**Kick-off: soft sensing hand on a bench arm**

University laboratories that study touch need a soft robotic hand with built-in sensors, carried by a five-axis bench arm. Students work beside it. An integrator sets up each rig in one laboratory, where the staff will open, adjust and repair it themselves. We expect two rigs a year.

What it must do:
- Have five soft digits on a right hand of large adult size: at most 95 mm across the knuckles and 200 mm from wrist to middle fingertip.
- Hold a mug or a ripe fruit of 0.3 kg without bruising it.
- Feel the bend of each digit and touch on it, also at the tip.
- Reach 700 mm from the arm's vertical axis to the fingertip. Objects stand all round, so no blind sector may be wider than 5°.
- Turn the palm down, sideways and up.
- Move waist, shoulder and elbow at 180°/s or more.

Limits:
- Base within 600 x 400 mm of bench, without loose leads; whole rig at most 35 kg, for two people to lift.
- At an emergency stop the arm must not fall, and the hand must let go.
- No opening at moving machinery may admit a 12 mm finger probe.
- Digits wear out. A technician changes one in 15 minutes with hand tools.

The site gives us:
- A control cabinet with five amplifiers for brushed DC motors with encoders: 36 V, 12 A (30 A peak) for three, 24 V, 10 A for two; also 24 V for brakes and auxiliaries.
- A computer with USB, and clean air at 2.5 bar, relieved at 2.8 bar.
- A bench that takes M8 bolts from below.

Parts and labour should stay under €25,000 a rig, without the cabinet.

We are a small robot builder. We have general machining, sheet metal work, printing, a rubber bench and an electronics bench, and we can buy castings, mouldings, extrusions, gears and finishing outside.

## Design

**1. What the arm really carries**

The worst pose is straight out and level. Two links of 254 mm, 126 mm of wrist and mount, and 96 mm of palm put the object 730 mm from the waist axis. I estimate 3.1 kg for the upper arm, 1.5 for the forearm, 0.3 for the wrist, 0.6 for hand and mount, and 0.3 for the object. About the shoulder that makes 17 N m. Links of 254 mm are exactly 40 pitches of 6.35 mm chain.

**2. Fingers that cannot bruise: air, not tendons**

Jointed fingers with tendons would need five gear motors in the palm. At 60 g each and 0.2 m from the wrist they add 0.3 x 9.81 x 0.2 = 0.6 N m to the 2.1 N m that wrist pitch already holds at worst, which is more than its rated 2.5 N m. Silicone digits blown up by the bench's air weigh little and give way by themselves.

Each digit is 18 mm wide, on a 20 mm pitch, so the knuckles measure 83 mm. The rubber is very soft, Shore 00-30. A nylon sleeve inside it is slit over 230° of its back. Its bands stop the swelling, the slits open, and the digit curls about the uncut strip.

- Gross moment: 0.25 MPa x 172 mm² (sleeve section) x 6.1 mm (to the strip) = 0.26 N m.
- Rubber and sensors should take about 0.10 N m of this in a fist and 0.16 N m at a half turn. Both figures need testing.
- That leaves 0.10 N m or more, so I rate a digit at 0.08 N m: 1.6 N at a tip, on a 50 mm lever. Thumb against finger at a friction of 0.5 holds only 2 x 0.5 x 1.6 = 1.6 N. The object weighs 2.9 N, so it must rest in the curled digits.

The air chamber is an upright slot of 5.6 x 8 mm, 38 mm². A round one of that width has only 25 mm², so its wall would stretch more for the same curl.

**3. Feeling through rubber that stretches by 80 %**

In the shortest digit the uppermost sensor lies 9.6 mm from the bending strip, and the slits span 37.5 mm. A half turn stretches it by 9.6 x π / 37.5 = 80 %. Foil strain gauges break at a few per cent. I use light guides: a clear polyurethane core, 1 mm square, in opaque silicone 3 mm square. Bending and pressing change the light that gets through.

Each digit has three, laid as U's, so LED and photodiode both sit at the root and no wire flexes with the digit. The lowest one turns up into the fingertip, where a small plate passes touch to it.

**4. Motors on the turret, not at the joints**

A main drive weighs about 1.7 kg. At the elbow it would add 1.7 x 9.81 x 0.254 = 4.2 N m, and the shoulder motor would have to hold all 21 N m. I put every arm motor but the waist's on the turret and run roller chains on equal sprockets out to elbow and wrist. Each motor then holds only its own link and what hangs on that link's end. The controller must take out the coupling between the axes.

| Axis | Needs, N m | Rated, N m |
|---|---|---|
| Waist, 210°/s in 0.5 s, about 1.5 kg m² with its rotor | 11 | 17 |
| Shoulder | 10.4 | 17 |
| Elbow | 4.9 | 17 |
| Pitch, 1.8 for the load and 0.3 for the roll gears' reaction | 2.1 | 2.5 |
| Roll, load 55 mm off axis | 0.3 | 1.3 |

**5. One drive, used three times**

Waist, shoulder and elbow share a 0.3 N m motor and a 72:1 strain wave set. It is too large for the elbow, but the same parts and spares throughout suit two rigs a year and the cost aim. 2,600 rpm / 72 gives 217°/s; a 100:1 set would give 156°/s and miss the target.

At the 40 N m peak the elbow chain pulls 40 / 0.0289 = 1,382 N, of 2,160 allowed. The wrist chains pull 5 / 0.0243 = 206 N, of 640. Each of the three brakes holds 0.5 x 72 = 36 N m.

**6. A waist without a blind sector**

A fixed dog against one fixed buffer loses about 24° of the turn. I let a steel ring with a lug float between two buffers. The dog pushes the ring, the ring gives way by 11° each side, and the range becomes ±179°.

Slip rings for all the motor and encoder circuits would strain the cost aim. Four flat cables, 0.6 mm thick, roll between a wall and a drum instead, on bends of R9 or more.

**7. Letting go, and staying up**

Each digit has a fill valve that is closed without current and a vent valve that is open without it, so a stop empties the hand. A fill valve that stuck open would go on feeding its digit, so a larger valve on the manifold's back, also closed without current, shuts off the supply to all five. Ten small on-off valves also cost less than five proportional regulators. All five arm axes have brakes that close without current. The waist lifts nothing, but the brief doesn't promise that the cabinet will slow it, and without a brake it could swing on as far as its end stop. Its brake's 36 N m, within the drive's 40 N m peak, brings 1.5 kg m² from 210°/s (3.67 rad/s) to rest in 1.5 x 3.67 / 36 = 0.15 s, over 210 x 0.15 / 2 = 16°.

**8. A light base that hides the valves**

A solid 12 mm steel plate of 500 x 300 mm weighs 14 kg. It would bring the rig to about 35 kg, before the valves have a box of their own. A folded shell of 2 mm steel weighs 7.2 kg with its bulkheads and bars, and the valves and their driver board fit inside. The waist's brake and encoder hang into it through a 100 mm hole. Tapped bars welded under its top take the arm's bolts.

**9. Making two a year**

- **Links, cheeks, turret, column:** aluminium 6061, milled or turned. Patterns or dies would never pay back. The upper arm's plates are 6 mm thick, because their 4 mm buffer pockets must leave a floor.
- **Sprockets:** 7075, turned, with milled teeth.
- **Elbow drive shaft, tool flange, stop ring:** 42CrMo4.
- **Arm covers, plinth shell:** laser-cut sheet, folded or rolled where needed.
- **Palm, hoods, guards, pods:** PA12 powder printing, which makes undercuts and slots without tools.
- **Digits:** silicone cast round sleeve, light guides and tip plate. The chamber's core must draw straight out, so the chamber is open at the root and a bonded bung closes it.
- **Bought:** motors, reducers, bearings, chains, mitre gears, valves, optics, microcontroller board.

**10. Cables and hoses**

- Five ribbons cross the wrist in a 400 mm loop and the elbow in a 360 mm loop, to the amplifier board under the upper arm, beside the microcontroller board.
- Five 3 mm air tubes hang in a free loop, 1.6 m long, to the plinth.
- Each motor has one keyed plug.

**11. Order of assembly**

1. Weld the plinth; fit valves, driver board and door.
2. Build column, flat cables, waist bearing, stop ring, turret and waist drive; close with the foot and bolt down.
3. Build the wrist, then the forearm round it, with its chains.
4. Build the upper arm round the forearm's root, with the left cheek, the shoulder shaft and its chains.
5. Set the arm on the turret's dowels; add the right cheek, motors, guards and covers.
6. Cast guides, then digits; fit them to the palm; mount the hand and tie ribbons and tubes.

For service, a digit comes out after one set screw, the snap-in window and one plug. Its air tube comes with it, so that must be untied and released at the plinth.

**12. Check against the brief**

- Hand size: met, 83 of 95 mm across and 178 of 200 mm long.
- 0.3 kg: met by the arm; grip and bruising to be tested.
- Feeling bend and touch: to be tested.
- Reach: met, 812 mm for 700.
- Blind sector: met, 2° of 5°.
- Palm down, sideways, up: met, roll ±180°.
- Speed: met, 210°/s, for each axis moved alone; missed when shoulder and elbow turn the same way at full speed, because the elbow motor must then make up both. Before release the buyer must say whether both have to reach 180°/s together; the elbow would then need a faster and probably dearer drive, for 180 + 180 = 360°/s instead of 217.
- Base: met, about 522 x 303 mm over fittings and screws, of 600 x 400.
- Mass: met, 28 of 35 kg, estimated.
- Emergency stop: all arm axes are braked and the hand vents. The shoulder's and elbow's brakes hold 36 N m each, against 10.4 and 4.9. The wrist motors' brakes have no torque specified yet: they must hold 2.1 N m in pitch and 0.3 in roll; the waist's run-on and the release time to be tested.
- 12 mm probe: missed at the wrist. Chain slots are 9.6 mm wide, but the forearm covers' slots for the wrist's neck are 28.5 mm and let the probe in past the drum. A shield that swings with the neck must close them; then the whole rig is to be tested.
- Digit change in 15 minutes: to be tested.
- Repair by the staff: covers and guards are screwed on; changing a chain or motor is to be tried.
- Cabinet, air and bench: met; three motors at 4 A make 12 A (27 of 30 A at peak), the wrist's two take 4 A of 10, the valves take 4 bar, and the plinth has M8 threads.
- Cost: not costed; parts and labour must be priced against the €25,000. The shared drive, on-off valves, rolling cables and tool-free printing serve it.

Weak spots, still open:
- At a stop from full speed the waist runs on by 16° once its brake has closed, which is 0.23 m at the fingertips of the straight arm. The buyer must say whether students may stand that near; if so, the waist must run slower or the cabinet must help to slow it.
- A fill valve that sticks open curls a free digit past its range, until a stop shuts off the supply. A digit must survive this at 2.8 bar, or the supply pressure must come down.
- The top light guide works near 80 % stretch at a half turn; if it tires on test, the curl must be limited.
- Each light channel needs its own resistor, confirmed on test.
- The air tubes' loop takes bench space beside the base. If the buyer needs that space, the tubes must be led along the arm.

design.py (build123d, millimetres) builds the pieces and their assembly, and ends with product, the parts list, where each made piece names the folder of its shop programs. Its other words: bodies: what moves as one, the first standing still; joins: how the copies of a body hold; joints: a tree, each at 0 in the pose drawn; stops: copies that meet at the end of a range; couples: gears, screws, belts and cables; followers: pushed along until they touch; springs: their two ends; cables: drawn only; order: each copy with the way it comes from, and how far; show: about six seconds of the product at work; pushed: stays until it is moved on; yearly: how many are made in a year; spec: the ratings, loads, sizes and flows of such a product; drives: what moves each axis; tools: tool points with their payload; tolerances: datums, sizes and fits that matter, by piece. Part 1 of 5:

FILE: design.py
"""Soft pneumatic hand with optical waveguide sensors, on a five-axis bench arm."""
import functools
import math
from collections import namedtuple

from build123d import *
from build123d.topology import SkipClean


# Links have X along them, Y toward the thumb and Z up. Pieces that lie beside a link's
# middle plane have z outward from that plane.

# ---- Axes and pose (degrees above the horizontal)
SHOULDER_H, UPPER_L, FORE_L, FLANGE_X = 254, 254, 254, 50.8
UPPER_UP, FORE_UP, HAND_UP = 10, -48, -12
WAIST_RANGE, SHOULDER_RANGE, ELBOW_RANGE, PITCH_RANGE = (-179, 179), (0, 110), (-125, 0), (-110, 110)
SLIP = 0.02  # comes off a pilot or a shaft that slides into its seat
PRESS = 0.01  # comes off a bearing's seat (M7), and goes onto the journals of 20 and more (k5); thinner shafts slide in (g6)
LEAD_IN = 0.3  # chamfer at the mouth of a seat
CLEAR = {2: 2.4, 3: 3.4, 4: 4.5, 5: 5.5, 6: 6.6, 8: 9}  # clearance holes
HEAD = {2: 3.8, 3: 5.5, 4: 7, 5: 8.5, 6: 10, 8: 13}  # cap screw heads
KEY_AF = {2: 1.5, 3: 2.5, 4: 3, 5: 4, 6: 5, 8: 6, 10: 8}
BEARINGS = {"6800": (10, 19, 5), "6802": (15, 24, 5), "6902": (15, 28, 7), "6803": (17, 26, 5), "6804": (20, 32, 7), "6810": (50, 65, 7)}
BORE_R = {size: (outside - PRESS) / 2 for size, (_, outside, _) in BEARINGS.items()}
JOURNAL_R = {size: (bore + (PRESS if bore >= 20 else -PRESS)) / 2 for size, (bore, _, _) in BEARINGS.items()}

# ---- Plinth
PLINTH_W, PLINTH_H, PLINTH_T, PLINTH_BEND = 500, 110, 2, 2
PLINTH_FRONT, PLINTH_BACK = -130, 170
BULKHEAD_X = 90
BAR_W, BAR_T, BAR_L = 25, 10, 180  # two take the arm's bolts, two the M8 bolts that come up through the bench
CLINCH_HOLE = 4.2
DOOR_W, DOOR_H, DOOR_T, DOOR_AT, DOOR_LAP = 132, 80, 1, (-168, 52), 12
DOOR_SCREWS, DOOR_OPENING = (DOOR_W - DOOR_LAP, DOOR_H - DOOR_LAP), (DOOR_W - 2 * DOOR_LAP, DOOR_H - 2 * DOOR_LAP, 6)

# ---- Valve unit, on the plinth's left end
MANIFOLD_L, MANIFOLD_W, MANIFOLD_H, MANIFOLD_AT = 120, 36, 26, (-45, 44)
VALVE_PITCH, VALVE_ROW, VALVE_PORTS, VALVE_SCREWS, VALVE_FOOT = 22, 7, 6, 16, 8
OUTLET_Z, OUTLET_DEPTH, OUTLET_THREAD, PORT_D = -6, 28, 8, 2.5
GALLERY_Z, GALLERY_THREAD, MANIFOLD_SCREW, MANIFOLD_THREAD = -17, 12, (55, -17), 12
SUPPLY_AT, SUPPLY_SCREWS, SUPPLY_FOOT, SUPPLY_THREAD, SUPPLY_PLUG = (-12, -13), [(-15, 9), (15, -9)], 7, 5.5, (-48, -12)  # the valve on the manifold's back that shuts off its supply
VALVE_X = [(k - 2) * VALVE_PITCH for k in range(5)]
DRIVER_SIZE, DRIVER_HOLES, DRIVER_AT = (110, 70), (101, 61), (105, 64)
BOARD_T, STANDOFF_L = 1.6, 12
PANEL_HOLE, GLAND_AT, INLETS_AT = 12.4, (30, 85), [(-117, 30), (95, 15)]
VALVE_PLUGS, POWER_PLUG, CONTROL_PLUG = [(17 * k - 40, 22 * row) for row in (1, -1) for k in range(5)], (47, -17), (46, 9)

# ---- Base and turret (z from the plinth's top)
FOOT_W, FOOT_T, FOOT_BOLTS, FOOT_SEAT, FOOT_SEAT_R, FOOT_HOLE = 165, 12, 140, 10, 73.05, 100
COLUMN_R, COLUMN_BORE_R, COLUMN_TOP, COLUMN_PCD = 73, 64, 122, 137
BAND_R, BAND_Z = 76, (92, 116)
DECK_Z, RING_Z = 92, 104  # the drive hangs under the deck, the bearing lies on it
RING_D, RING_OD, RING_B, RING_PITCH, RING_PCI, RING_PCO = 35, 95, 15, 66, 45, 83  # bolted crossed roller bearing
# In a ring chamber four flat cables stand on edge and roll from the wall onto a drum, as in a steering wheel's clock spring. Their bends travel
# 75 degrees each way; the tightest has R9, 15 thicknesses, and strains its 0.05 strands by 0.28 %
CHAMBER_R, CHAMBER_Z, FLAT_T, FLAT_W, TRUNK_D, LOOP_AT, LOOP_STEP = 71.5, RING_Z + 3, 0.6, 14, 3.2, 140, 2
LOOP_GUIDE_R, LOOP_GUIDE_W, LOOP_MOUTH, LOOP_TRACK_W, LOOP_TRACK_DEPTH = 60, 7, (4, 24), 8, 1.5
DECK_SLOT_R, DECK_SLOT_Z, RISER_SLOT_R, CABLE_SLOT_W, SLOT_RUN = 66, 78, 53.5, 8, 20  # the cables' ways through deck and turret
CABLE_CLAMP_T, CABLE_CLAMP_SQUEEZE, CABLE_CLAMPS_Z = 10, 0.4, (95, 127)
CABLE_DRUM_R, CABLE_DRUM_WALL, CABLE_DRUM_FLANGE, CABLE_DRUM_PCD = 49.3, 1.4, (57.5, 2.4), 106.6
SOCKET_FLAT, SOCKET_Z, SOCKET_PAD, POWER_HOLE, POWER_SCREWS = 70, (34, 64), (20, 82), 22, 23  # feedback below, power above
TURRET_R, TURRET_Z, TURRET_FLOOR, TURRET_LEDGE = 75, (124, 155), 130, 128
CHEEK_IN, CHEEK_OUT, CHEEK_R, CHEEK_FOOT = 54, 66, 55.9, 40
CHEEK_SCREWS_X, CHEEK_SCREWS_Z, CHEEK_THREAD, CHEEK_RELIEF = (-26, 0, 26), 141, 16, 61
CHEEK_PINS_X, CHEEK_PIN_D, CHEEK_PIN_L, LEDGE_GAP = (-13, 13), 6, 20, 0.6  # dowels alone line up the two bearing seats: the cheeks stand clear of the ledges

# ---- Home marks: two ticks on each axis line up with the upper arm upright and the forearm and hand level
HOME_SHOULDER, HOME_ELBOW, TICK_W, TICK_DEPTH, TICK_L, RIM_TICK_L = 90, -90, 1, 0.4, 5, 3.5
WAIST_TICK, CHEEK_TICK = -135, 120  # angles; those of waist, shoulder and elbow lie on the arm's left side
ROLL_TICK_X, PITCH_TICK_Z, COVER_TICK_W = (35, 40.5), (8, 13), 1.5

# ---- End stops: a steel pin meets a polyurethane buffer so many degrees past each end of the range
STOP_PAST, BUFFER_D, BUFFER_T, TRACK_W = 0.5, 10, 4, 10.2
STOP_LUG_D, WAIST_TRACK_DEPTH, DOG_BUSH_L = 10, 5.2, 4  # a ring with a lug floats under the turret, so that one fixed dog allows a whole turn
STOP_RING_R, STOP_RING_T, STOP_RING_PLAY, TURRET_STEP_R = 35, 4.6, 0.1, 29
STOP_PIN_D, STOP_PIN_L, SHOULDER_STOP_R, ELBOW_STOP_R, STOP_BOSS_R = 8, 16, 45, 27, 6.3
PITCH_STOP_R, PITCH_PIN_D, PITCH_PIN_Z, PITCH_BUFFER_D, PITCH_BUFFER_L, LUG_R = 16.5, 5, 21.5, 8, 6, 21

# ---- Main drive, three alike (z from the face that it is screwed to)
DRIVE_R, DRIVE_PCD, DRIVE_L, DRIVE_SPIGOT_R, DRIVE_RATIO = 46, 82, 30, 37.5, 72
CUP_Z, SPLINE_Z, SPLINE_W, SPLINE_R, SPLINE_PCD = 1, 22.3, 7.5, 35, 62  # strain wave set, size 20
CUP_R, CUP_BOSS_R, CUP_BOSS_T, CUP_BORE_R, CUP_PCD, GENERATOR_L = 25.2, 16, 4.3, 8, 24, 10.5
SPLINE_SCREWS, CUP_SCREWS, CUP_RING_T, CUP_THREAD = 12, 8, 2, 12.2  # eight M5 at 7 kN each hold 67 N m, greased
CORD, GROOVE_W, GROOVE_DEPTH, GROOVES_Z, SPIGOT_L = 1, 1.3, 0.77, (-2, DRIVE_L + 0.9), (2.9, 3.2)  # O-rings on the housing's two spigots
SEAL_R, SEAL_W, SEAL_Z = 9.5, 3, 33.7  # the shaft seal keeps the grease out of the motor
PLUG_SIZE, PLUG_NOSE, MOTOR_SOCKET = (12, 16, 7), (8, 13, 3), (12, 18, 6)  # one keyed plug serves a motor, its brake and its encoder
PLATE_RECESS, MOTOR_Z, MOTOR_R, MOTOR_L, MOTOR_PCD, MOTOR_BOSS_R = 33.5, 39, 36, 36, 40, 12.5
BRAKE_R, BRAKE_L, BRAKE_PCD, ENCODER_L, ENCODER_FOOT = 23, 25, 40, 9, 2
BRAKE_Z = MOTOR_Z + MOTOR_L
HUB_PILOT_R, HUB_PCD, HUB_FLANGE_R, HUB_BEARING_Z = 18, 42, 26.5, 56
OUTPUT_R, OUTPUT_Z = CUP_BOSS_R, CHEEK_OUT + CUP_Z
JOURNAL_Z, KEYED_Z, KEYED_HUB_R, KEYED_SCREW_Z, KEY_W, KEY_L, KEY_Z = 50, (25.5, 45.5), 16, 41, 6, 18, 36  # the key bears 133 MPa at 40 N m

# ---- Wrist motors and covers
POD_UP, POD_R, POD_TIP_R, POD_WAIST_R, POD_WALL = 230, 35, 27, 48, 2.4
GEARMOTOR_R, GEARMOTOR_L, GEARMOTOR_Z, GEARMOTOR_PCD = 21, 131, 40, 32
GEARMOTOR_SHAFT_R, MOTOR_KEY_W, MOTOR_KEYWAY = 5, 3, 6.4  # keyway to DIN 6885
MOUNT_R, MOUNT_FLANGE_R, MOUNT_FLAT, MOUNT_T, MOUNT_PCD = 24, 31.5, 29.5, 4, 55
MOUNT_FLOAT = 0.55  # the mount slides so far each way under its screws, to tension the motor's chain
COVER_R, COVER_WALL, COVER_END, CAP_T, COVER_LIP = 58, 2, 176, 3, 52  # the lip lies over the cheek, so many degrees each way
TIE_R, TIE_ANGLES = 51.5, (75, 180, 285)
LEAD_R, LEAD_ANGLE, LEAD_HOLE, LEAD_Z = 67, 27, 10, 90  # the lead enters the cover by a notch, so the cover slides off

# ---- Chain drives, ISO 606
Chain = namedtuple("Chain", "teeth pitch roller tooth inside plate height pin width")
WRIST_CHAIN = Chain(24, 6.35, 3.3, 2.8, 3.1, 0.8, 6, 2.3, 7.9)  # 04C: 206 N at peak, of 640 allowed
ELBOW_CHAIN = Chain(19, 9.525, 5.08, 4.3, 4.8, 1.3, 9, 3.6, 12.4)  # 06C: 1382 N at peak, of 2160 allowed
FLANK_TURN, TOOTH_EDGE, IDLER_WAIST, SPROCKET_HUB_R = 6, 0.6, 19, 10
INNER_ROW, OUTER_ROW, ELBOW_ROW = 11, 22, 33
IDLER_Z, END_PLAY = (8.5, 24.5), 0.15
MOTOR_C = 14 * WRIST_CHAIN.pitch
SHOE_L, SHOE_T, SHOE_LIP, SHOE_OFFSET, SHOE_INSERT = 24, 6, 3, 9.5, 7  # each long wrist chain has a shoe, which a screw draws in by up to 26: that takes up 6.5, a whole pitch
TENSION_R, TENSION_SEAT, UPPER_TENSION, FORE_TENSION = 7, 4.5, (70, 13), (85, -13)  # the bars that carry those screws
TURNBUCKLE_AT, TURNBUCKLE_LINKS = 11, 5  # tensions the elbow chain, which travels 63

# ---- Chain guards: no gap passes a finger of 12
GUARD_WALL, GUARD_SLOT, GUARD_HALF = 2, 9.6, 45.6
MOTOR_GUARD_LIP_R = 61  # from the shoulder's axis: the hood's slope stays clear of it with the buffers pressed in
MOTOR_GUARD_R, MOTOR_GUARD_LUG, MOTOR_GUARD_SCREWS, SCREEN_X, SCREEN_SCREWS = 30.5, (4, 44, 15), (166, 194), (-34, -6, 9), (3, 39)
SHOULDER_HOOD_R, SHOULDER_HOOD_END, SHOULDER_HOOD_RIB, SHOULDER_HOOD_SLOT, KEY_HOLE = 56, 281, 8, (86, 264), 7
PEG_D, PEG_L, PEG_R, PEG_ANGLES, HEEL_PEG = 4.2, 3.3, 52.5, (95, 265), (68, 75.4)
ELBOW_HOOD_R, ELBOW_HOOD_BACK, ELBOW_HOOD_HALF = (34.4, 39), 152, (31.3, 38)
ELBOW_HOOD_OPEN, ELBOW_HOOD_SLOT = (-66, 97), (58, 188)  # the forearm's rims swing between these angles, its chains from this angle to this x
# The elbow hood swings through the forearm's underside, so a sprung shutter closes it, and gives way to the hood
SHUTTER_X, SHUTTER_W, SHUTTER_T, SHUTTER_TRAVEL, SHUTTER_PLAY = (18.5, 124), 63, 3, 53, 0.4
TONGUE_X, TONGUE_W, TRACK_END, EYE_PLAY = 84, 8, 216, 0.2
SPRING_D, SPRING_WIRE, SPRING_COILS, SPRING_FREE, SPRING_L = 8, 0.5, 26, 100, 80  # 1.2 N shut, 4.2 N open

# ---- Links
PLATE_T, PLATE_EDGE, RIM_W, RIM_T, SKIN_T, SKIN_SUNK = 6, 2, 6.5, 5, 1.5, 0.5
UPPER_IN, UPPER_R, UPPER_NOSE_R, UPPER_HEEL = 46, 58, 38, (70, 56, 25)  # the heel's back slopes so gently that at 110 degrees it still opens 103 from the chain guard
UPPER_SPACER_X = 185
UPPER_TOP, UPPER_BOTTOM = (0.5, 150), (10, 158)  # where the covers begin and end along the edges
UPPER_SCREWS = (10, 76, 142), (18, 84, 138)
FORE_IN, FORE_R, FORE_NOSE_R = 38.5, 42, 33
FORE_SPACER_X, FORE_PLUG_X, FORE_PLUG_D = 212, 184, 20
FORE_TOP_SCREWS, FORE_BOTTOM_SCREWS, FORE_BOTTOM_START, FORE_CURL = (5, 122, 238), (86, 238), 80, 22
NOSE_SCREW, NOSE_SEAM = -50, (-63, -62)  # angles round the nose
SLOT_W, SLOT_X = 28.5, 226
SPACER_R, SPACER_PLAY, SPACER_SEAT, AXLE_SEAT, ELBOW_PCD, NOSE_BOSS_R = 9, 0.05, 1, 2, 37, 12
ELBOW_HUB_R, RECESS_R, RECESS_DEPTH, RECESS_L = 23.3, 34.5, 1.5, 90  # the left forearm plate is recessed where the elbow chain sweeps
ELBOW_PIN_D, ELBOW_PIN_L, ELBOW_PIN_ANGLE = 5, 12, 30  # two dowels take the elbow's 40 N m: 1081 N each, 55 MPa in shear, 43 MPa on the plate
ELBOW_RELIEF, AXLE_RELIEF, NECK_RELIEF = 25, 15, 16  # behind bearings, clear of their inner rings
UPPER_OUT, FORE_OUT, FORE_RIM = UPPER_IN + PLATE_T, FORE_IN + PLATE_T, FORE_IN - RIM_W
ELBOW_BEARING_Z = FORE_IN - 2

# ---- Wrist
DRUM_R, DRUM_BORE_R, DRUM_OPEN, DRUM_FLOOR, DRUM_BACK = 27, 22.2, -14.5, 13.5, 18
DRUM_HUB_R, DRUM_RIM = 20.5, 16.5  # beyond this radius the drum stands back from the chains
PITCH_BEARING_Z, CAP_FLANGE_R, CAP_SPIGOT = 23.5, 24, 3  # the drum runs on a bearing in the pitch sprocket and one in its cap, 43 apart
DRUM_FLAT, DRUM_SHOULDER, THROAT_R, NECK_X, ROLL_BEARINGS_X = 24, 55, 12, 42, (23, 37)
BEVEL_TEETH, BEVEL_FRONT, BEVEL_BACK, BEVEL_PIN = 24, 9.1, 20, 17  # module 1
PITCH_PCD, PITCH_PILOT_R, PITCH_HUB_Z, WRIST_HUB_R, WRIST_HUB_Z, WRIST_PIN_Z = 34, 12.5, 28.5, 8, 29, 26
FLANGE_R, FLANGE_T, FLANGE_PCD, FLANGE_PIN, PIN_D = 25, 2.5, 40, 14, 3
BRACKET_W, BRACKET_T, BRACKET_BEND, BRACKET_L = 50, 6, 6, 69
BRACKET_HEEL = -27  # from here it slopes forward at 45 degrees, to clear the forearm
ANGLE_L, ANGLE_LEG, ANGLE_H, ANGLE_T, ANGLE_SCREWS = 92, 30, 20, 4, (17, 15)  # angle DIN 1771, 30 x 20 x 4
PLATE_BOLTS, TIE_HOLES, TIE_HOLE_D = (12, 30.5), (15, 41.5), 3.5  # up from the angle's corner, and to each side
WRIST_PLATE_T, WRIST_PLATE_R, HARNESS_R = 6, 38, 19.5
PLATE_SLEEVE_D, PLATE_SLEEVE_L = 7, 7  # bonded steel spacers, longer than the thickest sheet, take the bolts' squeeze (3 kN at 3 N m) off the acrylic
WRIST_RING_T, WRIST_RING_R, WRIST_RING_X = 3, 33.5, 3
HAND_X, HAND_Z = FLANGE_X + BRACKET_L + WRIST_PLATE_T, -15
SHELF_Z = HAND_Z - WRIST_PLATE_R

# ---- Palm
COLLAR_R, COLLAR_L, COLLAR_PCD, PALM_WALL, WINDOW_T = 30, 20, 50.5, 2.5, 1.5
COLLAR_ANGLES = (-115, -40, 40, 115)  # of its screws, from the top
KNUCKLE_X, KNUCKLE_W, KNUCKLE_H, SOCKET_L, SOCKET_FLOOR = 96, 83, 23, 12, 2.5
SQUEEZE, BARB, BARBS_X, BARB_L = 0.25, 0.3, (1.5, 8.5), 2.5  # what grips a digit's root
# A set screw through the sleeve's uncut strip takes a pull on the digit. With it out, the window off and the plug drawn, the digit pulls out
ROOT_SCREW_X, ROOT_SCREW_L, ROOT_SCREW_DEPTH, ROOT_HOLE_D, ROOT_INSERT_L = 6.3, 6, 11.8, 3.2, 3
BACKSTOP_W, BACKSTOP_T, BACKSTOP_HOLE = 6.2, 3, 4.2  # behind the ferrule, which the air pushes back
RACK_T, RACK_PITCH, RACK_Z, DIGIT_SOCKET, DIGIT_PLUG, DIGIT_NOSE = 4, 6.4, 10, (10.2, 4.6, 5), (8.2, 3.4, 4), (8.2, 3, 3)
# x, half width, top, bottom, radius of the top corners, radius of the bottom corners
PALM_ROWS = [(19, 29.3, 29.3, -29.3, 28.8, 28.8), (41, 32.5, 24, -24.5, 21, 21), (63, 38, 17.5, -17.5, 14, 10), (85, 41.2, 11.3, -11.3, 9, 3)]
WINDOW_X, WINDOW_Z, WINDOW_LEDGE = (22, 80), 5, 2.5
WINDOW_EDGE, WINDOW_FLARE, WINDOW_LEAN = (22, 18.5, 22), 14, 32  # on the thumb's side: a point, its angle in plan, and its lean, square to the skin
WINDOW_BLUNT = (26.2, 5), (-39.5, 180)  # y and angle of two cuts that take its feather edges off
HOOK_Y, HOOK_W, HOOK_T, HOOK_Z, HOOK_BARB, HOOK_PLAY = 5.5, 8, 1.8, 17.5, 0.6, 0.2  # two hooks hold the window's rear edge: 25 N presses it in, at 1.3 % strain
TAB_W, TAB_L, TAB_T, TAB_Z, PRY_NOTCH = 8, 4, 1.4, 10, (6, 1.2)  # a tab holds its front edge
THUMB_AT, THUMB_OUT, THUMB_DIP, THUMB_ROLL, THUMB_WALL = (55, 45, -10), 42, 22, -45, 1.8

# ---- Digits (x from the root face)
# The digits' rubber is Shore 00-30 (0.07 MPa at 100 %, 900 % at break). Air fills a chamber inside the sleeve: its bands and cap
# stop the swelling, its slits open, and the digit curls about the uncut strip.
AIR_BAR = 2.5
DIGIT_R = 9
AIR_CHAMBER_W, AIR_CHAMBER_H, AIR_CHAMBER_Z, AIR_CHAMBER_SHORT, AIR_CHAMBER_END_R = 5.6, 8, -0.5, 21, 2.5  # it ends inside the middle guide's turn
BUNG_PLAY, BUNG_LEAD = 0.05, 0.5  # the bung that shuts the chamber's root
FREE = {"Long": 83, "Medium": 73, "Short": 62}  # what stands out of the palm
FINGERS, FINGER_PITCH, FINGER_FAN, FINGER_DIP = {"index": "Medium", "middle": "Long", "ring": "Medium", "little": "Short"}, 20, 5.5, 8
NECK_R, NECK_L, MOUTH_D, MOUTH_L, TUBE_D, STUB_L = 2.7, 16, 2.7, 28, 3, 6  # the tube reaches through the socket, so the root does not swell
FERRULE_T, FERRULE_TAIL = 0.3, 3
SLEEVE_R, SLEEVE_T, SLEEVE_Z, SLEEVE_SHORT = 7.9, 0.5, 0.5, 16  # a closed hoop: its welded seam bears 1.85 N/mm at 2.5 bar, of about 8
SLIT_W, SLIT_PITCH, SLIT_START, SLIT_ANGLE = 0.6, 2.5, 16, 230  # in a fist the slits open to 1.9, over 3 of rubber
POUR_HOLE_D, POUR_HOLE_PCD, POUR_HOLES = 2, 10, 4  # in the sleeve's cap
GUIDE_W, CORE_W, FLARE_W, FLARE_L, POCKET_D, POCKET_L = 3, 1, 3.9, 5, 2.8, 4
# y and z of a leg, its turn, and how far short of the tip the legs end
GUIDES = {"top": (3.6, 4.05, 45, 22), "middle": (4.85, -0.7, 0, 23), "bottom": (6.9, -6.9, 0, 15.5)}
STEADY_D = 0.8  # pins hold the filled channel down while its lid is poured; the digit fills their holes
WEB_T, WEB_BANDS, WEB_SHORT, SPINE_SIZE, SPINE_Z = 1.5, 8, 26, (2, 1.2), -5.6  # the spacer has a web under every eighth band of the sleeve
LOCATOR_D, LOCATOR_Y, LOCATOR_TIP = 1.3, 3.5, (4.5, -5)  # the digit mould's pins, whose small marks lie outside the sleeve
CURL_R, CURL = 4, 45  # the bottom guide turns up into the tip
TIP_PLATE_R, TIP_PLATE_T, TIP_PLATE_W, TIP_PLATE_ARC, CLIP_W, CLIP_T = 8.25, 1.2, 8, (15, 62), 2, 1
OPTIC_D, OPTIC_L = 3, 11

# ---- Ribbons under the forearm
STRAP_X, STRAP_W, STRAP_T, BUNDLE_W, BUNDLE_T = 157, 20, 1.5, 24, 7.2
TRAY_SIZE, TRAY_Y, TRAY_T, TRAY_BOSS, CARD_AT, AMPLIFIER_AT = (104, 114), 98, 3.5, 3, (0, 123), (0, 69)
CARD_SIZE = (101.6, 53.3)
CARD_HOLES, SPARE_HOLES = [(36.8, 24.1), (35.6, -24.1), (-15.2, -8.9), (-45.7, 24.1)], [(-15.2, 19.05), (-39.4, -24.1)]  # the Mega 2560 pattern
CARD_GROUND_X, CARD_5V_X, CONTROL_Y = 10.2, 12.7, 16.5  # its power header's GND and 5V, and the end of its double header: D50 to D53 and two grounds
POST_W, POST_AT, POST_H, TIED_AT, CONTROL_D = 8, (-56, 73), 56, (-10, 82), 4  # ribbons and control cable are tied to a post on the tray
AMPLIFIER_HOLES = [(x, y) for x in (-46, 46) for y in (-12, 22)]
TRAY_HOLES = [(at[0] + x, at[1] + y) for at, holes in ((CARD_AT, CARD_HOLES), (AMPLIFIER_AT, AMPLIFIER_HOLES)) for x, y in holes]
RIBBON_PITCH, RIBBON_PLUGS, OUTPUT_PLUG, USB_Y = 1.27, [(16.5 * (k - 2), 13) for k in range(5)], (0, -20.5), -11.4

UP, DOWN = (Align.CENTER, Align.CENTER, Align.MIN), (Align.CENTER, Align.CENTER, Align.MAX)
CUT, FLIP = Mode.SUBTRACT, Rot(180, 0, 0)


def polar(r, angle):
    return r * math.cos(math.radians(angle)), r * math.sin(math.radians(angle))


def chamfered(points):
    """Corners (r, z) of a turned section; a third figure breaks that corner."""
    out = []
    for before, p, after in zip(points[-1:] + points, points, points[1:] + points[:1]):
        here = Vector(p[:2])
        out += [tuple(here + (Vector(q[:2]) - here).normalized() * p[2])[:2] for q in (before, after)] if len(p) > 2 else [p]
    return out


def sunk(d):
    """The countersink of an ISO 10642 head."""
    return dict(radius=CLEAR[d] / 2, counter_sink_radius=1.12 * d, counter_sink_angle=90)


def seat(r, depth):
    """What is taken out for a bore with a lead-in."""
    with BuildPart() as bore:
        Cylinder(r, depth, align=DOWN)
        Cone(r, r + LEAD_IN, LEAD_IN, align=DOWN)
    return bore.part


def half_section(points):
    with BuildSketch(Plane.XZ) as section:
        with BuildLine():
            Polyline(chamfered(points), close=True)
        make_face()
    return section.sketch


def ring_section(bore_r, r, z0, z1, edge=0.3):
    return [(bore_r, z0, edge), (r, z0, edge), (r, z1, edge), (bore_r, z1, edge)]


def arc_wall(r0, r1, z0, z1, start, end):
    """Part of a ring, between two angles."""
    return revolve(Rot(0, 0, start) * half_section([(r0, z0), (r1, z0), (r1, z1), (r0, z1)]), Axis.Z, end - start, mode=Mode.PRIVATE)


def apart(r, d1, d2):
    """The angle between two round things that touch on a circle."""
    return 2 * math.degrees(math.asin((d1 + d2) / 4 / r))


def buffer_angles(r, low, high, d):
    """Where the buffers lie for a pin that travels from low to high."""
    return low - STOP_PAST - apart(r, d, BUFFER_D), high + STOP_PAST + apart(r, d, BUFFER_D)


def stop_track(r, ends, z, depth):
    """The curved pocket that holds two buffers."""
    with BuildPart() as track:
        add(arc_wall(r - TRACK_W / 2, r + TRACK_W / 2, z, z + depth, *ends))
        with Locations(*[(*polar(r, angle), z) for angle in ends]):
            Cylinder(TRACK_W / 2, depth, align=UP)
    return track.part


def tick_line(r, angle, x=0):
    """The ends of a tick that runs outward from this radius, about an axis at x."""
    return [tuple(Vector(x, 0) + polar(end, angle))[:2] for end in (r, r + TICK_L)]


def face_ticks(lines, plane):
    """What is engraved in a face."""
    with BuildPart() as ticks:
        with BuildSketch(plane):
            for a, b in lines:
                line = Vector(b) - Vector(a)
                with Locations(Vector(a) + line / 2):
                    SlotCenterToCenter(line.length, TICK_W, math.degrees(math.atan2(line.Y, line.X)))
        extrude(amount=-TICK_DEPTH)
    return ticks.part


def rim_tick_line(r, angle):
    """The cutter's way in to a tick on a round rim."""
    return tick_line(r + TICK_W / 2 - TICK_DEPTH, angle)[::-1]


def rim_tick(r, angle, z):
    with BuildPart() as tick:
        with Locations((*rim_tick_line(r, angle)[1], z)):
            Cylinder(TICK_W / 2, RIM_TICK_L, align=UP)
    return tick.part


WAIST_STOP_R = RING_PCO / 2
RING_FLOAT = WAIST_RANGE[1] - 180 + apart(WAIST_STOP_R, HEAD[4], STOP_LUG_D)
WAIST_BUFFERS = buffer_angles(WAIST_STOP_R, -RING_FLOAT, RING_FLOAT, STOP_LUG_D)
SHOULDER_BUFFERS = buffer_angles(SHOULDER_STOP_R, POD_UP - SHOULDER_RANGE[1], POD_UP - SHOULDER_RANGE[0], STOP_PIN_D)
ELBOW_BUFFERS = buffer_angles(ELBOW_STOP_R, *ELBOW_RANGE, STOP_PIN_D)
LUG_ANGLE = PITCH_RANGE[1] + STOP_PAST + math.degrees(math.asin(PITCH_BUFFER_D / 2 / PITCH_STOP_R))


def tangent(a, b):
    """The straight edge from circle a to circle b (x, y, r), going anticlockwise: its ends and the angle of its normal."""
    angle = math.degrees(math.atan2(b[1] - a[1], b[0] - a[0]) - math.acos((a[2] - b[2]) / math.dist(a[:2], b[:2])))
    return Vector(a[:2]) + polar(a[2], angle), Vector(b[:2]) + polar(b[2], angle), angle


def hull(circles, z=0):
    """The outline round circles that are listed anticlockwise."""
    edges = [tangent(a, b) for a, b in zip(circles, circles[1:] + circles[:1])]
    with BuildSketch(Plane.XY.offset(z)) as outline:
        with BuildLine():
            for circle, before, edge in zip(circles, edges[-1:] + edges, edges):
                CenterArc(circle[:2], circle[2], before[2], (edge[2] - before[2]) % 360)
                Line(edge[0], edge[1])
        make_face()
    return outline.sketch


def edge_frame(root, nose, top):
    """On a link plate's top or bottom edge, at its root: x runs along the edge, z out of it."""
    a, b, angle = tangent(nose, root) if top else tangent(root, nose)
    a, b = (b, a) if top else (a, b)
    return Plane(a, (b - a).normalized(), polar(1, angle)).location


FORE_CIRCLES = [(0, 0, FORE_R), (FORE_L, 0, FORE_NOSE_R)]
UPPER_CIRCLES = [(0, 0, UPPER_R), (UPPER_L, 0, UPPER_NOSE_R), UPPER_HEEL]
FORE_EDGES = [edge_frame(*FORE_CIRCLES, top) for top in (True, False)] + [Pos(FORE_L, 0) * Rot(0, 0, NOSE_SCREW) * Plane.YZ.offset(FORE_NOSE_R).location]
UPPER_EDGES = [edge_frame(UPPER_HEEL, UPPER_CIRCLES[1], True), edge_frame(*UPPER_CIRCLES[:2], False)]
FORE_TAPER = math.degrees(math.asin((FORE_R - FORE_NOSE_R) / FORE_L))
FORE_EDGE_L = FORE_L * math.cos(math.radians(FORE_TAPER))
RIM_SUNK = SKIN_SUNK + SKIN_T
FORE_SCREWS = FORE_TOP_SCREWS, FORE_BOTTOM_SCREWS, (0,)


def rim_holes(inner, edges, screws, hand=1):
    """The mouths of the cover screws' holes in a left plate, or with hand = -1 in a right one."""
    return [Pos(0, 0, inner - RIM_W / 2) * Rot(90 - 90 * hand, 0, 0) * edge * Pos(x, 0, -RIM_SUNK) for edge, xs in zip(edges, screws) for x in xs]


# ---------------------------------------------------------------- plinth and valves

DOOR = Plane.XZ.offset(-PLINTH_FRONT).location * Pos(*DOOR_AT)
DOOR_HOLES = [DOOR * Pos(a * DOOR_SCREWS[0] / 2, b * DOOR_SCREWS[1] / 2) for a in (-1, 1) for b in (-1, 1)]


def make_plinth_shell():
    """A folded steel channel, with the arm's bolt holes, a hole for the waist's brake and the opening for the valves."""
    depth, middle = PLINTH_BACK - PLINTH_FRONT, (PLINTH_BACK + PLINTH_FRONT) / 2
    with BuildPart() as shell:
        with BuildSketch(Plane.YZ) as section:
            with Locations((middle, 0)):
                RectangleRounded(depth, 2 * PLINTH_H, PLINTH_BEND + PLINTH_T)
                RectangleRounded(depth - 2 * PLINTH_T, 2 * (PLINTH_H - PLINTH_T), PLINTH_BEND, mode=CUT)
            split(bisect_by=Plane.XZ, keep=Keep.BOTTOM)
        extrude(amount=PLINTH_W / 2, both=True)
        with Locations((0, 0, PLINTH_H)):
            with GridLocations(FOOT_BOLTS, FOOT_BOLTS, 2, 2):
                Hole(CLEAR[8] / 2, PLINTH_T)
            Hole(FOOT_HOLE / 2, PLINTH_T)
        with BuildSketch(Plane(DOOR)):
            RectangleRounded(*DOOR_OPENING)
        extrude(amount=-PLINTH_T, mode=CUT)
        with Locations(DOOR_HOLES):
            Hole(CLINCH_HOLE / 2, PLINTH_T)
    return shell.part


BAR_HOLES = [Pos(0, s * FOOT_BOLTS / 2, BAR_T) for s in (-1, 1)]


def make_plinth_bar():
    with BuildPart() as bar:
        Box(BAR_W, BAR_L, BAR_T, align=UP)
        with Locations(BAR_HOLES):
            Hole(4)
    return bar.part


def make_plinth_bulkhead():
    """x runs from the plinth's front to its back, y upward."""
    front, back, top, corner = PLINTH_FRONT + PLINTH_T, PLINTH_BACK - PLINTH_T, PLINTH_H - PLINTH_T, PLINTH_BEND
    with BuildPart() as wall:
        with BuildSketch() as outline:
            Polygon((front, 0), (back, 0), (back, top), (front, top), align=None)
            fillet(outline.vertices().group_by(Axis.Y)[-1], corner + 0.5)
        extrude(amount=PLINTH_T)
    return wall.part


def make_plinth_end():
    with BuildPart() as wall:
        add(make_plinth_bulkhead())
        with Locations(MANIFOLD_AT):
            with Locations(*[(x + VALVE_PORTS / 2, OUTLET_Z) for x in VALVE_X]):
                Hole(6)
            with Locations(*[(s * MANIFOLD_SCREW[0], MANIFOLD_SCREW[1]) for s in (-1, 1)]):
                Hole(CLEAR[4] / 2)
        with Locations(DRIVER_AT):
            with GridLocations(*DRIVER_HOLES, 2, 2):
                Hole(CLEAR[3] / 2)
        with Locations(GLAND_AT, *INLETS_AT):
            Hole(PANEL_HOLE / 2)
    return wall.part


def make_plinth_door():
    with BuildPart() as door:
        with BuildSketch():
            RectangleRounded(DOOR_W, DOOR_H, 4)
            with GridLocations(*DOOR_SCREWS, 2, 2):
                Circle(CLEAR[3] / 2, mode=CUT)
        extrude(amount=DOOR_T)
    return door.part


MANIFOLD_FRONT = Plane.XZ.offset(MANIFOLD_W / 2).location
GALLERY_MOUTHS = [Pos(s * MANIFOLD_L / 2, VALVE_ROW, GALLERY_Z) * Rot(0, 90 * s, 0) for s in (-1, 1)]
OUTLET_MOUTHS = [MANIFOLD_FRONT * Pos(x - VALVE_PORTS / 2, OUTLET_Z) for x in VALVE_X]
MANIFOLD_HOLES = [MANIFOLD_FRONT * Pos(s * MANIFOLD_SCREW[0], MANIFOLD_SCREW[1]) for s in (-1, 1)]
SUPPLY_SEAT = Rot(0, 0, 180) * MANIFOLD_FRONT * Pos(*SUPPLY_AT)


def make_manifold():
    """The supply gallery feeds the back row of valves; each cross gallery joins a fill valve, a vent valve and an outlet."""
    with BuildPart() as block:
        Box(MANIFOLD_L, MANIFOLD_W, MANIFOLD_H, align=DOWN)
        with Locations(GALLERY_MOUTHS):
            Hole(4.5, MANIFOLD_L / 2)
            Hole(5, GALLERY_THREAD)
        with Locations(OUTLET_MOUTHS):
            Hole(2.1, OUTLET_DEPTH)
            with Locations((0, 0, -OUTLET_DEPTH)):
                Cone(0, 2.1, 1.26, align=DOWN, mode=CUT)
            Hole(2.5, OUTLET_THREAD)
        with Locations(MANIFOLD_HOLES):
            Hole(2, MANIFOLD_THREAD)
        with Locations([SUPPLY_SEAT * Pos(*at) for at in SUPPLY_SCREWS]):
            Hole(1.5, SUPPLY_THREAD)
        for row, depth in ((VALVE_ROW, -GALLERY_Z), (-VALVE_ROW, MANIFOLD_H)):
            with Locations(*[(x, row) for x in VALVE_X]):
                with Locations((-VALVE_PORTS / 2, 0)):
                    Hole(PORT_D / 2, -OUTLET_Z)
                with Locations((VALVE_PORTS / 2, 0)):
                    Hole(PORT_D / 2, depth)
                with GridLocations(VALVE_SCREWS, 0, 2, 1):
                    Hole(1, 7)
    return block.part


def bare_board(size, holes):
    with BuildPart() as board:
        with BuildSketch():
            Rectangle(*size)
            with Locations(holes):
                Circle(1.6, mode=CUT)
        extrude(amount=BOARD_T)
    return board.part


DRIVER_SCREWS = [(a * DRIVER_HOLES[0] / 2, b * DRIVER_HOLES[1] / 2) for a in (-1, 1) for b in (-1, 1)]


def make_valve_board():
    return bare_board(DRIVER_SIZE, DRIVER_SCREWS)


def make_amplifier_board():
    return bare_board(CARD_SIZE, AMPLIFIER_HOLES)


# ---------------------------------------------------------------- base, turret and cheeks

def make_foot():
    with BuildPart() as foot:
        with BuildSketch():
            RectangleRounded(FOOT_W, FOOT_W, 12)
        extrude(amount=FOOT_T)
        Hole(FOOT_HOLE / 2)
        with Locations((0, 0, FOOT_T)):
            add(seat(FOOT_SEAT_R, FOOT_T - FOOT_SEAT), mode=CUT)
        with GridLocations(FOOT_BOLTS, FOOT_BOLTS, 2, 2):
            Hole(CLEAR[8] / 2)
        with Locations(FLIP):
            with PolarLocations(COLUMN_PCD / 2, 6, 30):
                CounterBoreHole(CLEAR[5] / 2, 5, 5.5)
    return foot.part


SEAT_R = BORE_R["6810"]
COLUMN_SECTION = [(COLUMN_BORE_R, FOOT_SEAT, 0.5), (COLUMN_R, FOOT_SEAT, 0.5), (COLUMN_R, BAND_Z[0]), (BAND_R, BAND_Z[0], 1.5), (BAND_R, BAND_Z[1], 1.5), (COLUMN_R, BAND_Z[1]),
                  (COLUMN_R, COLUMN_TOP, 0.3), (CHAMBER_R, COLUMN_TOP, 0.3), (CHAMBER_R, CHAMBER_Z), (RING_OD / 2, CHAMBER_Z, 0.5), (RING_OD / 2, RING_Z),
                  (RING_PITCH / 2 + 3, RING_Z), (RING_PITCH / 2 + 3, RING_Z - 2), (SEAT_R, RING_Z - 2), (SEAT_R, DECK_Z, 0.5), (COLUMN_BORE_R, DECK_Z)]


def make_base_column():
    with BuildPart() as column:
        revolve(half_section(COLUMN_SECTION), Axis.Z)
        with Locations((0, 0, RING_Z)):
            with PolarLocations(RING_PCO / 2, 8):
                Hole(2, RING_Z - DECK_Z)
            with PolarLocations(DRIVE_PCD / 2, 4, 22.5):
                Hole(2, RING_Z - DECK_Z)
        with BuildSketch(Plane.XY.offset(DECK_SLOT_Z)):
            with Locations((0, -DECK_SLOT_R)):
                SlotCenterToCenter(SLOT_RUN, CABLE_SLOT_W)
        extrude(amount=COLUMN_TOP - DECK_SLOT_Z, mode=CUT)
        with BuildSketch(Plane.XY.offset(CHAMBER_Z)):
            Circle(LOOP_GUIDE_R + LOOP_TRACK_W / 2)
            Circle(LOOP_GUIDE_R - LOOP_TRACK_W / 2, mode=CUT)
        extrude(amount=-LOOP_TRACK_DEPTH, mode=CUT)
        add(rim_tick(COLUMN_R, WAIST_TICK, COLUMN_TOP - RIM_TICK_L), mode=CUT)
        with Locations((0, 0, FOOT_SEAT)):
            with PolarLocations(COLUMN_PCD / 2, 6, 30):
                Hole(2.5, 17)
        with Locations(Plane.YZ.offset(-SOCKET_FLAT)):
            with Locations((0, sum(SOCKET_PAD) / 2)):
                Box(2 * COLUMN_R, SOCKET_PAD[1] - SOCKET_PAD[0], COLUMN_R, align=DOWN, mode=CUT)
            with Locations((0, SOCKET_Z[0])):
                Hole(8, 8)
            with Locations((0, SOCKET_Z[1])):
                Hole(POWER_HOLE / 2, 8)
                with GridLocations(POWER_SCREWS, POWER_SCREWS, 2, 2):
                    Hole(1.5, 8)
    return column.part


CUP_FACE, RING_TOP = DECK_Z - CUP_Z, RING_Z + RING_B
TURRET_SECTION = [(0, CUP_FACE - 3), (CUP_BORE_R - SLIP, CUP_FACE - 3, 0.5), (CUP_BORE_R - SLIP, CUP_FACE), (OUTPUT_R, CUP_FACE, 0.3), (OUTPUT_R, DECK_Z), (OUTPUT_R + 1, DECK_Z + 1), (OUTPUT_R + 1, RING_Z - 1),
                  (RING_D / 2 - SLIP / 2, RING_Z + 0.5), (RING_D / 2 - SLIP / 2, RING_TOP), (TURRET_STEP_R, RING_TOP, 0.5), (TURRET_STEP_R, TURRET_Z[0]),
                  (TURRET_R, TURRET_Z[0], 1), (TURRET_R, TURRET_Z[1], 2), (32, TURRET_Z[1], 1), (32, TURRET_FLOOR), (0, TURRET_FLOOR)]


CHEEK_HOLES, CHEEK_PIN_HOLES = [[Rot(0, 0, turn) * Plane.XZ.offset(CHEEK_IN).location * Pos(x, CHEEK_SCREWS_Z) for turn in (0, 180) for x in xs] for xs in (CHEEK_SCREWS_X, CHEEK_PINS_X)]
GUARD_HOLES = [Rot(0, 0, angle) * Plane.YZ.offset(TURRET_R).location * Pos(0, TURRET_Z[1] - 9) for angle in MOTOR_GUARD_SCREWS]
SCREEN_HOLES = [Pos(SCREEN_SCREWS[0], s * SCREEN_SCREWS[1], TURRET_Z[1]) for s in (-1, 1)]


def make_turret():
    with BuildPart() as turret:
        revolve(half_section(TURRET_SECTION), Axis.Z)
        with Locations(*[(0, s * (CHEEK_IN + 15), TURRET_LEDGE) for s in (-1, 1)]):
            Box(2 * TURRET_R, 30, 40, align=UP, mode=CUT)
        with Locations((0, 0, TURRET_FLOOR)):
            with PolarLocations(RING_PCI / 2, 8, 22.5):
                Hole(CLEAR[4] / 2, TURRET_FLOOR - RING_TOP)
        with BuildSketch(Plane.XY.offset(TURRET_Z[0])):
            with Locations((RISER_SLOT_R, 0)):
                SlotCenterToCenter(SLOT_RUN, CABLE_SLOT_W, rotation=90)
        extrude(amount=TURRET_Z[1] - TURRET_Z[0], mode=CUT)
        add(stop_track(WAIST_STOP_R, WAIST_BUFFERS, TURRET_Z[0], WAIST_TRACK_DEPTH), mode=CUT)
        with Locations((0, 0, TURRET_Z[0])):
            with PolarLocations(CABLE_DRUM_PCD / 2, 3, 60):
                Hole(1.5, 8)
        with Locations((0, 0, CUP_FACE)):
            with PolarLocations(CUP_PCD / 2, CUP_SCREWS):
                Hole(2.5, CUP_THREAD)
        with Locations(CHEEK_HOLES):
            Hole(3, CHEEK_THREAD)
        with Locations(CHEEK_PIN_HOLES):
            Hole(CHEEK_PIN_D / 2, CHEEK_PIN_L / 2 + 1)
        with Locations(GUARD_HOLES + SCREEN_HOLES):
            Hole(2, 11)
        add(rim_tick(TURRET_R, WAIST_TICK, TURRET_Z[0]), mode=CUT)
    return turret.part


def make_stop_ring():
    """Turns freely round the turret's hub. The dog meets its arm, and its lug runs between the turret's buffers."""
    with BuildPart() as ring:
        with BuildSketch() as plan:
            Circle(STOP_RING_R)
            SlotCenterPoint((WAIST_STOP_R / 2, 0), (WAIST_STOP_R, 0), STOP_LUG_D)
            fillet(plan.vertices().filter_by_position(Axis.X, 1, STOP_RING_R), 4.2)
            Circle(TURRET_STEP_R + STOP_RING_PLAY, mode=CUT)
        extrude(amount=STOP_RING_T)
        with Locations((WAIST_STOP_R, 0)):
            Cylinder(STOP_LUG_D / 2, 2 * STOP_RING_T, align=UP)
    return ring.part


def make_cable_drum():
    """Hangs from the turret round the bearing's fixed ring, and winds the cables."""
    (flange_r, t), top, inside, bottom = CABLE_DRUM_FLANGE, TURRET_Z[0], CABLE_DRUM_R - CABLE_DRUM_WALL, CHAMBER_Z + 0.4
    with BuildPart() as drum:
        revolve(half_section([(inside, bottom, 0.4), (CABLE_DRUM_R, bottom), (CABLE_DRUM_R, top - t), (flange_r, top - t, 0.5), (flange_r, top), (inside, top)]), Axis.Z)
        add(arc_wall(CABLE_DRUM_R, flange_r + 1, top - t, top, -18, 24), mode=CUT)
        with Locations(Pos(0, 0, top - t) * FLIP):
            with PolarLocations(CABLE_DRUM_PCD / 2, 3, 60):
                CounterSinkHole(**sunk(3))
    return drum.part

def make_loop_guide():
    """An open ring that keeps the flat cables on the wall and on the drum. Their bends lie in its mouth, and take it round its track under the drum's flange."""
    floor = CHAMBER_Z - LOOP_TRACK_DEPTH
    with BuildPart() as guide:
        with BuildSketch(Plane.XY.offset(floor)):
            with BuildLine(mode=Mode.PRIVATE):
                middle = CenterArc((0, 0), LOOP_GUIDE_R, LOOP_AT + LOOP_MOUTH[1], 360 + LOOP_MOUTH[0] - LOOP_MOUTH[1])
            SlotArc(middle, LOOP_GUIDE_W)
        extrude(amount=TURRET_Z[0] - CABLE_DRUM_FLANGE[1] - 0.5 - floor)
        chamfer(guide.edges().filter_by(Plane.XY), 0.5)
    return guide.part


def make_cable_clamp():
    """A rubber fork over the four flat cables; its slot squeezes it shut on them by an eighth."""
    with BuildPart() as clamp:
        with BuildSketch() as fork:
            SlotCenterToCenter(SLOT_RUN, CABLE_SLOT_W + 2 * CABLE_CLAMP_SQUEEZE)
            with Locations((SLOT_RUN / 2, 0)):
                SlotCenterToCenter(SLOT_RUN + FLAT_W, 4 * FLAT_T, mode=CUT)
            fillet(fork.vertices().group_by(Axis.X)[-1], 1)
        extrude(amount=CABLE_CLAMP_T)
    return clamp.part


def make_chain_screen():
    """Shuts off the wrist motors' chains from the front, and lids the turret's well."""
    back, wall, front = SCREEN_X
    with BuildPart() as screen:
        with Locations((back, 0, TURRET_Z[1])):
            Box(front - back, 2 * GUARD_HALF, GUARD_WALL, align=(Align.MIN, Align.CENTER, Align.MIN))
        with Locations((wall, 0, TURRET_Z[1])):
            Box(GUARD_WALL + 1, 2 * GUARD_HALF, SHOULDER_H - UPPER_R - 1 - TURRET_Z[1], align=(Align.MIN, Align.CENTER, Align.MIN))
        with Locations(SCREEN_HOLES):
            Hole(CLEAR[4] / 2)
    return screen.part


def make_motor_chain_guard():
    """Covers the wrist motors' sprockets from behind, between the cheeks."""
    (x, z), top, (lug_t, lug_w, lug_h) = polar(MOTOR_C, POD_UP), TURRET_Z[1], MOTOR_GUARD_LUG
    outer, inner = [Plane.XZ * Pos(0, SHOULDER_H) * hull([(0, 0, r), (x, z, r), (x, -SHOULDER_H, r)]) for r in (MOTOR_GUARD_R, MOTOR_GUARD_R - GUARD_WALL)]
    with BuildPart() as guard:
        extrude(outer, GUARD_HALF, both=True)
        extrude(inner, GUARD_HALF, both=True, mode=CUT)
        with Locations((x - MOTOR_GUARD_R, 0, top)):
            Box(MOTOR_GUARD_R, 2 * GUARD_HALF, GUARD_WALL, align=(Align.MIN, Align.CENTER, Align.MAX))
        split(bisect_by=Plane.XY.offset(top - GUARD_WALL))
        split(bisect_by=Plane.YZ.offset(x + 5), keep=Keep.BOTTOM)
        with Locations(Plane.XZ.location * Pos(0, SHOULDER_H)):
            Cylinder(MOTOR_GUARD_LIP_R, 2 * UPPER_IN, mode=CUT)
        add(arc_wall(TURRET_R, TURRET_R + lug_t, top - lug_h, top, 180 - lug_w / 2, 180 + lug_w / 2))
        Cylinder(TURRET_R, top, align=UP, mode=CUT)
        with Locations(GUARD_HOLES):
            Hole(CLEAR[4] / 2, 2 * lug_t)
    return guard.part


def make_left_cheek():
    low = TURRET_LEDGE + LEDGE_GAP - SHOULDER_H + 6
    with BuildPart() as cheek:
        extrude(hull([(0, 0, CHEEK_R), (*polar(MOTOR_C, POD_UP), POD_R + 1), (6 - CHEEK_FOOT, low, 6), (CHEEK_FOOT - 6, low, 6)], CHEEK_IN), CHEEK_OUT - CHEEK_IN)
        with Locations((0, 0, CHEEK_OUT)):
            Hole(CHEEK_RELIEF / 2)
            add(seat(SEAT_R, CHEEK_OUT - HUB_BEARING_Z), mode=CUT)
            with Locations(*[(x, CHEEK_SCREWS_Z - SHOULDER_H) for x in CHEEK_SCREWS_X]):
                CounterBoreHole(CLEAR[6] / 2, 5.5, 6.5)
            with Locations(*[(x, CHEEK_SCREWS_Z - SHOULDER_H) for x in CHEEK_PINS_X]):
                Hole(CHEEK_PIN_D / 2)
            with Locations(Rot(0, 0, POD_UP)):
                with Locations((SHOULDER_STOP_R, 0)):
                    Hole(STOP_PIN_D / 2)
                with PolarLocations(DRIVE_PCD / 2, 4, 45):
                    Hole(2)
                with Locations(*[polar(TIE_R, a) for a in TIE_ANGLES]):
                    Hole(2)
                with Locations(polar(LEAD_R, LEAD_ANGLE)):
                    Hole(LEAD_HOLE / 2)
                with Locations((MOTOR_C, 0)):
                    add(seat(MOUNT_R + MOUNT_FLOAT, CHEEK_OUT - CHEEK_IN), mode=CUT)
                    with PolarLocations(MOUNT_PCD / 2, 3):
                        Hole(1.5)
        add(rim_tick(CHEEK_R, CHEEK_TICK, CHEEK_IN), mode=CUT)
    return cheek.part


def mirrored(part):
    with BuildPart() as twin:
        add(part)
        mirror(about=Plane.XZ, mode=Mode.REPLACE)
    return twin.part


def make_right_cheek():
    return mirrored(make_left_cheek())


# ---------------------------------------------------------------- main drives

def grooved(bore_r, z):
    """The corners of an O-ring's groove on a spigot that goes into this bore."""
    return [(bore_r - SLIP, z), (bore_r - GROOVE_DEPTH, z), (bore_r - GROOVE_DEPTH, z + GROOVE_W), (bore_r - SLIP, z + GROOVE_W)]


GROOVES = list(zip((SEAT_R, DRIVE_SPIGOT_R), GROOVES_Z))
HOUSING_SECTION = [(27.5, -SPIGOT_L[0], 0.3), (SEAT_R - SLIP, -SPIGOT_L[0], 0.3), *grooved(*GROOVES[0]), (SEAT_R - SLIP, 0), (DRIVE_R, 0, 0.5), (DRIVE_R, DRIVE_L, 0.5), (DRIVE_SPIGOT_R - SLIP, DRIVE_L),
                   *grooved(*GROOVES[1]), (DRIVE_SPIGOT_R - SLIP, DRIVE_L + SPIGOT_L[1], 0.3), (SPLINE_R, DRIVE_L + SPIGOT_L[1], 0.5), (SPLINE_R, SPLINE_Z), (27.5, SPLINE_Z, 0.3)]


def make_drive_housing():
    with BuildPart() as housing:
        revolve(half_section(HOUSING_SECTION), Axis.Z)
        with PolarLocations(DRIVE_PCD / 2, 4, 45):
            Hole(CLEAR[4] / 2)
        with Locations((0, 0, SPLINE_Z)):
            with PolarLocations(SPLINE_PCD / 2, SPLINE_SCREWS):
                Hole(1.5, 12)
    return housing.part


MOTOR_PLATE_SECTION = [(SEAL_R, PLATE_RECESS), (DRIVE_SPIGOT_R, PLATE_RECESS), (DRIVE_SPIGOT_R, DRIVE_L, 0.5), (DRIVE_R, DRIVE_L, 0.5), (DRIVE_R, MOTOR_Z, 0.5), (MOTOR_BOSS_R, MOTOR_Z, 0.5),
                       (MOTOR_BOSS_R, SEAL_Z + SEAL_W + 0.1), (SEAL_R, SEAL_Z + SEAL_W + 0.1, LEAD_IN)]


def make_motor_plate():
    with BuildPart() as plate:
        revolve(half_section(MOTOR_PLATE_SECTION), Axis.Z)
        with PolarLocations(DRIVE_PCD / 2, 4, 45):
            Hole(CLEAR[4] / 2)
        with Locations(Pos(0, 0, PLATE_RECESS) * FLIP):
            with PolarLocations(MOTOR_PCD / 2, 4):
                CounterSinkHole(**sunk(4))
    return plate.part


def make_cup_ring():
    """Spreads the screws' force over the flexspline's boss."""
    with BuildPart() as ring:
        with BuildSketch():
            Circle(CUP_BOSS_R + 1)
            Circle(CUP_BORE_R - 1, mode=CUT)
            with PolarLocations(CUP_PCD / 2, CUP_SCREWS):
                Circle(CLEAR[5] / 2, mode=CUT)
        extrude(amount=CUP_RING_T)
    return ring.part


HUB_R, HUB_FLANGE_Z = JOURNAL_R["6810"], HUB_BEARING_Z + BEARINGS["6810"][2]
HUB_OUTSIDE = [(HUB_PILOT_R - SLIP, UPPER_IN, 0.5), (HUB_PILOT_R - SLIP, UPPER_OUT), (HUB_R, UPPER_OUT, 0.5), (HUB_R, HUB_FLANGE_Z), (HUB_FLANGE_R, HUB_FLANGE_Z), (HUB_FLANGE_R, CHEEK_OUT, 0.3)]
SHOULDER_HUB_SECTION = HUB_OUTSIDE + [(OUTPUT_R, CHEEK_OUT), (OUTPUT_R, OUTPUT_Z), (CUP_BORE_R - SLIP, OUTPUT_Z), (CUP_BORE_R - SLIP, OUTPUT_Z + 3, 0.5), (0, OUTPUT_Z + 3),
                                      (0, UPPER_IN + 7), (10, UPPER_IN + 7), (10, UPPER_IN + 5), (BORE_R["6802"], UPPER_IN + 5), (BORE_R["6802"], UPPER_IN, 0.3)]
JOURNAL_END = JOURNAL_Z + BEARINGS["6804"][2]
HOLLOW_HUB_SECTION = HUB_OUTSIDE + [(OUTPUT_R + 0.5, CHEEK_OUT, 0.3), (OUTPUT_R + 0.5, JOURNAL_END + 0.5), (BORE_R["6804"], JOURNAL_END), (BORE_R["6804"], JOURNAL_Z), (14, JOURNAL_Z), (14, UPPER_IN, 0.3)]
HUB_SCREW_Z = CHEEK_OUT - 3.3


def make_hub(section):
    with BuildPart() as hub:
        revolve(half_section(section), Axis.Z)
        with Locations((0, 0, CHEEK_OUT)):
            with PolarLocations(HUB_PCD / 2, 6):
                CounterBoreHole(CLEAR[3] / 2, 3, CHEEK_OUT - HUB_SCREW_Z)
    return hub.part


def make_hollow_hub():
    return make_hub(HOLLOW_HUB_SECTION)
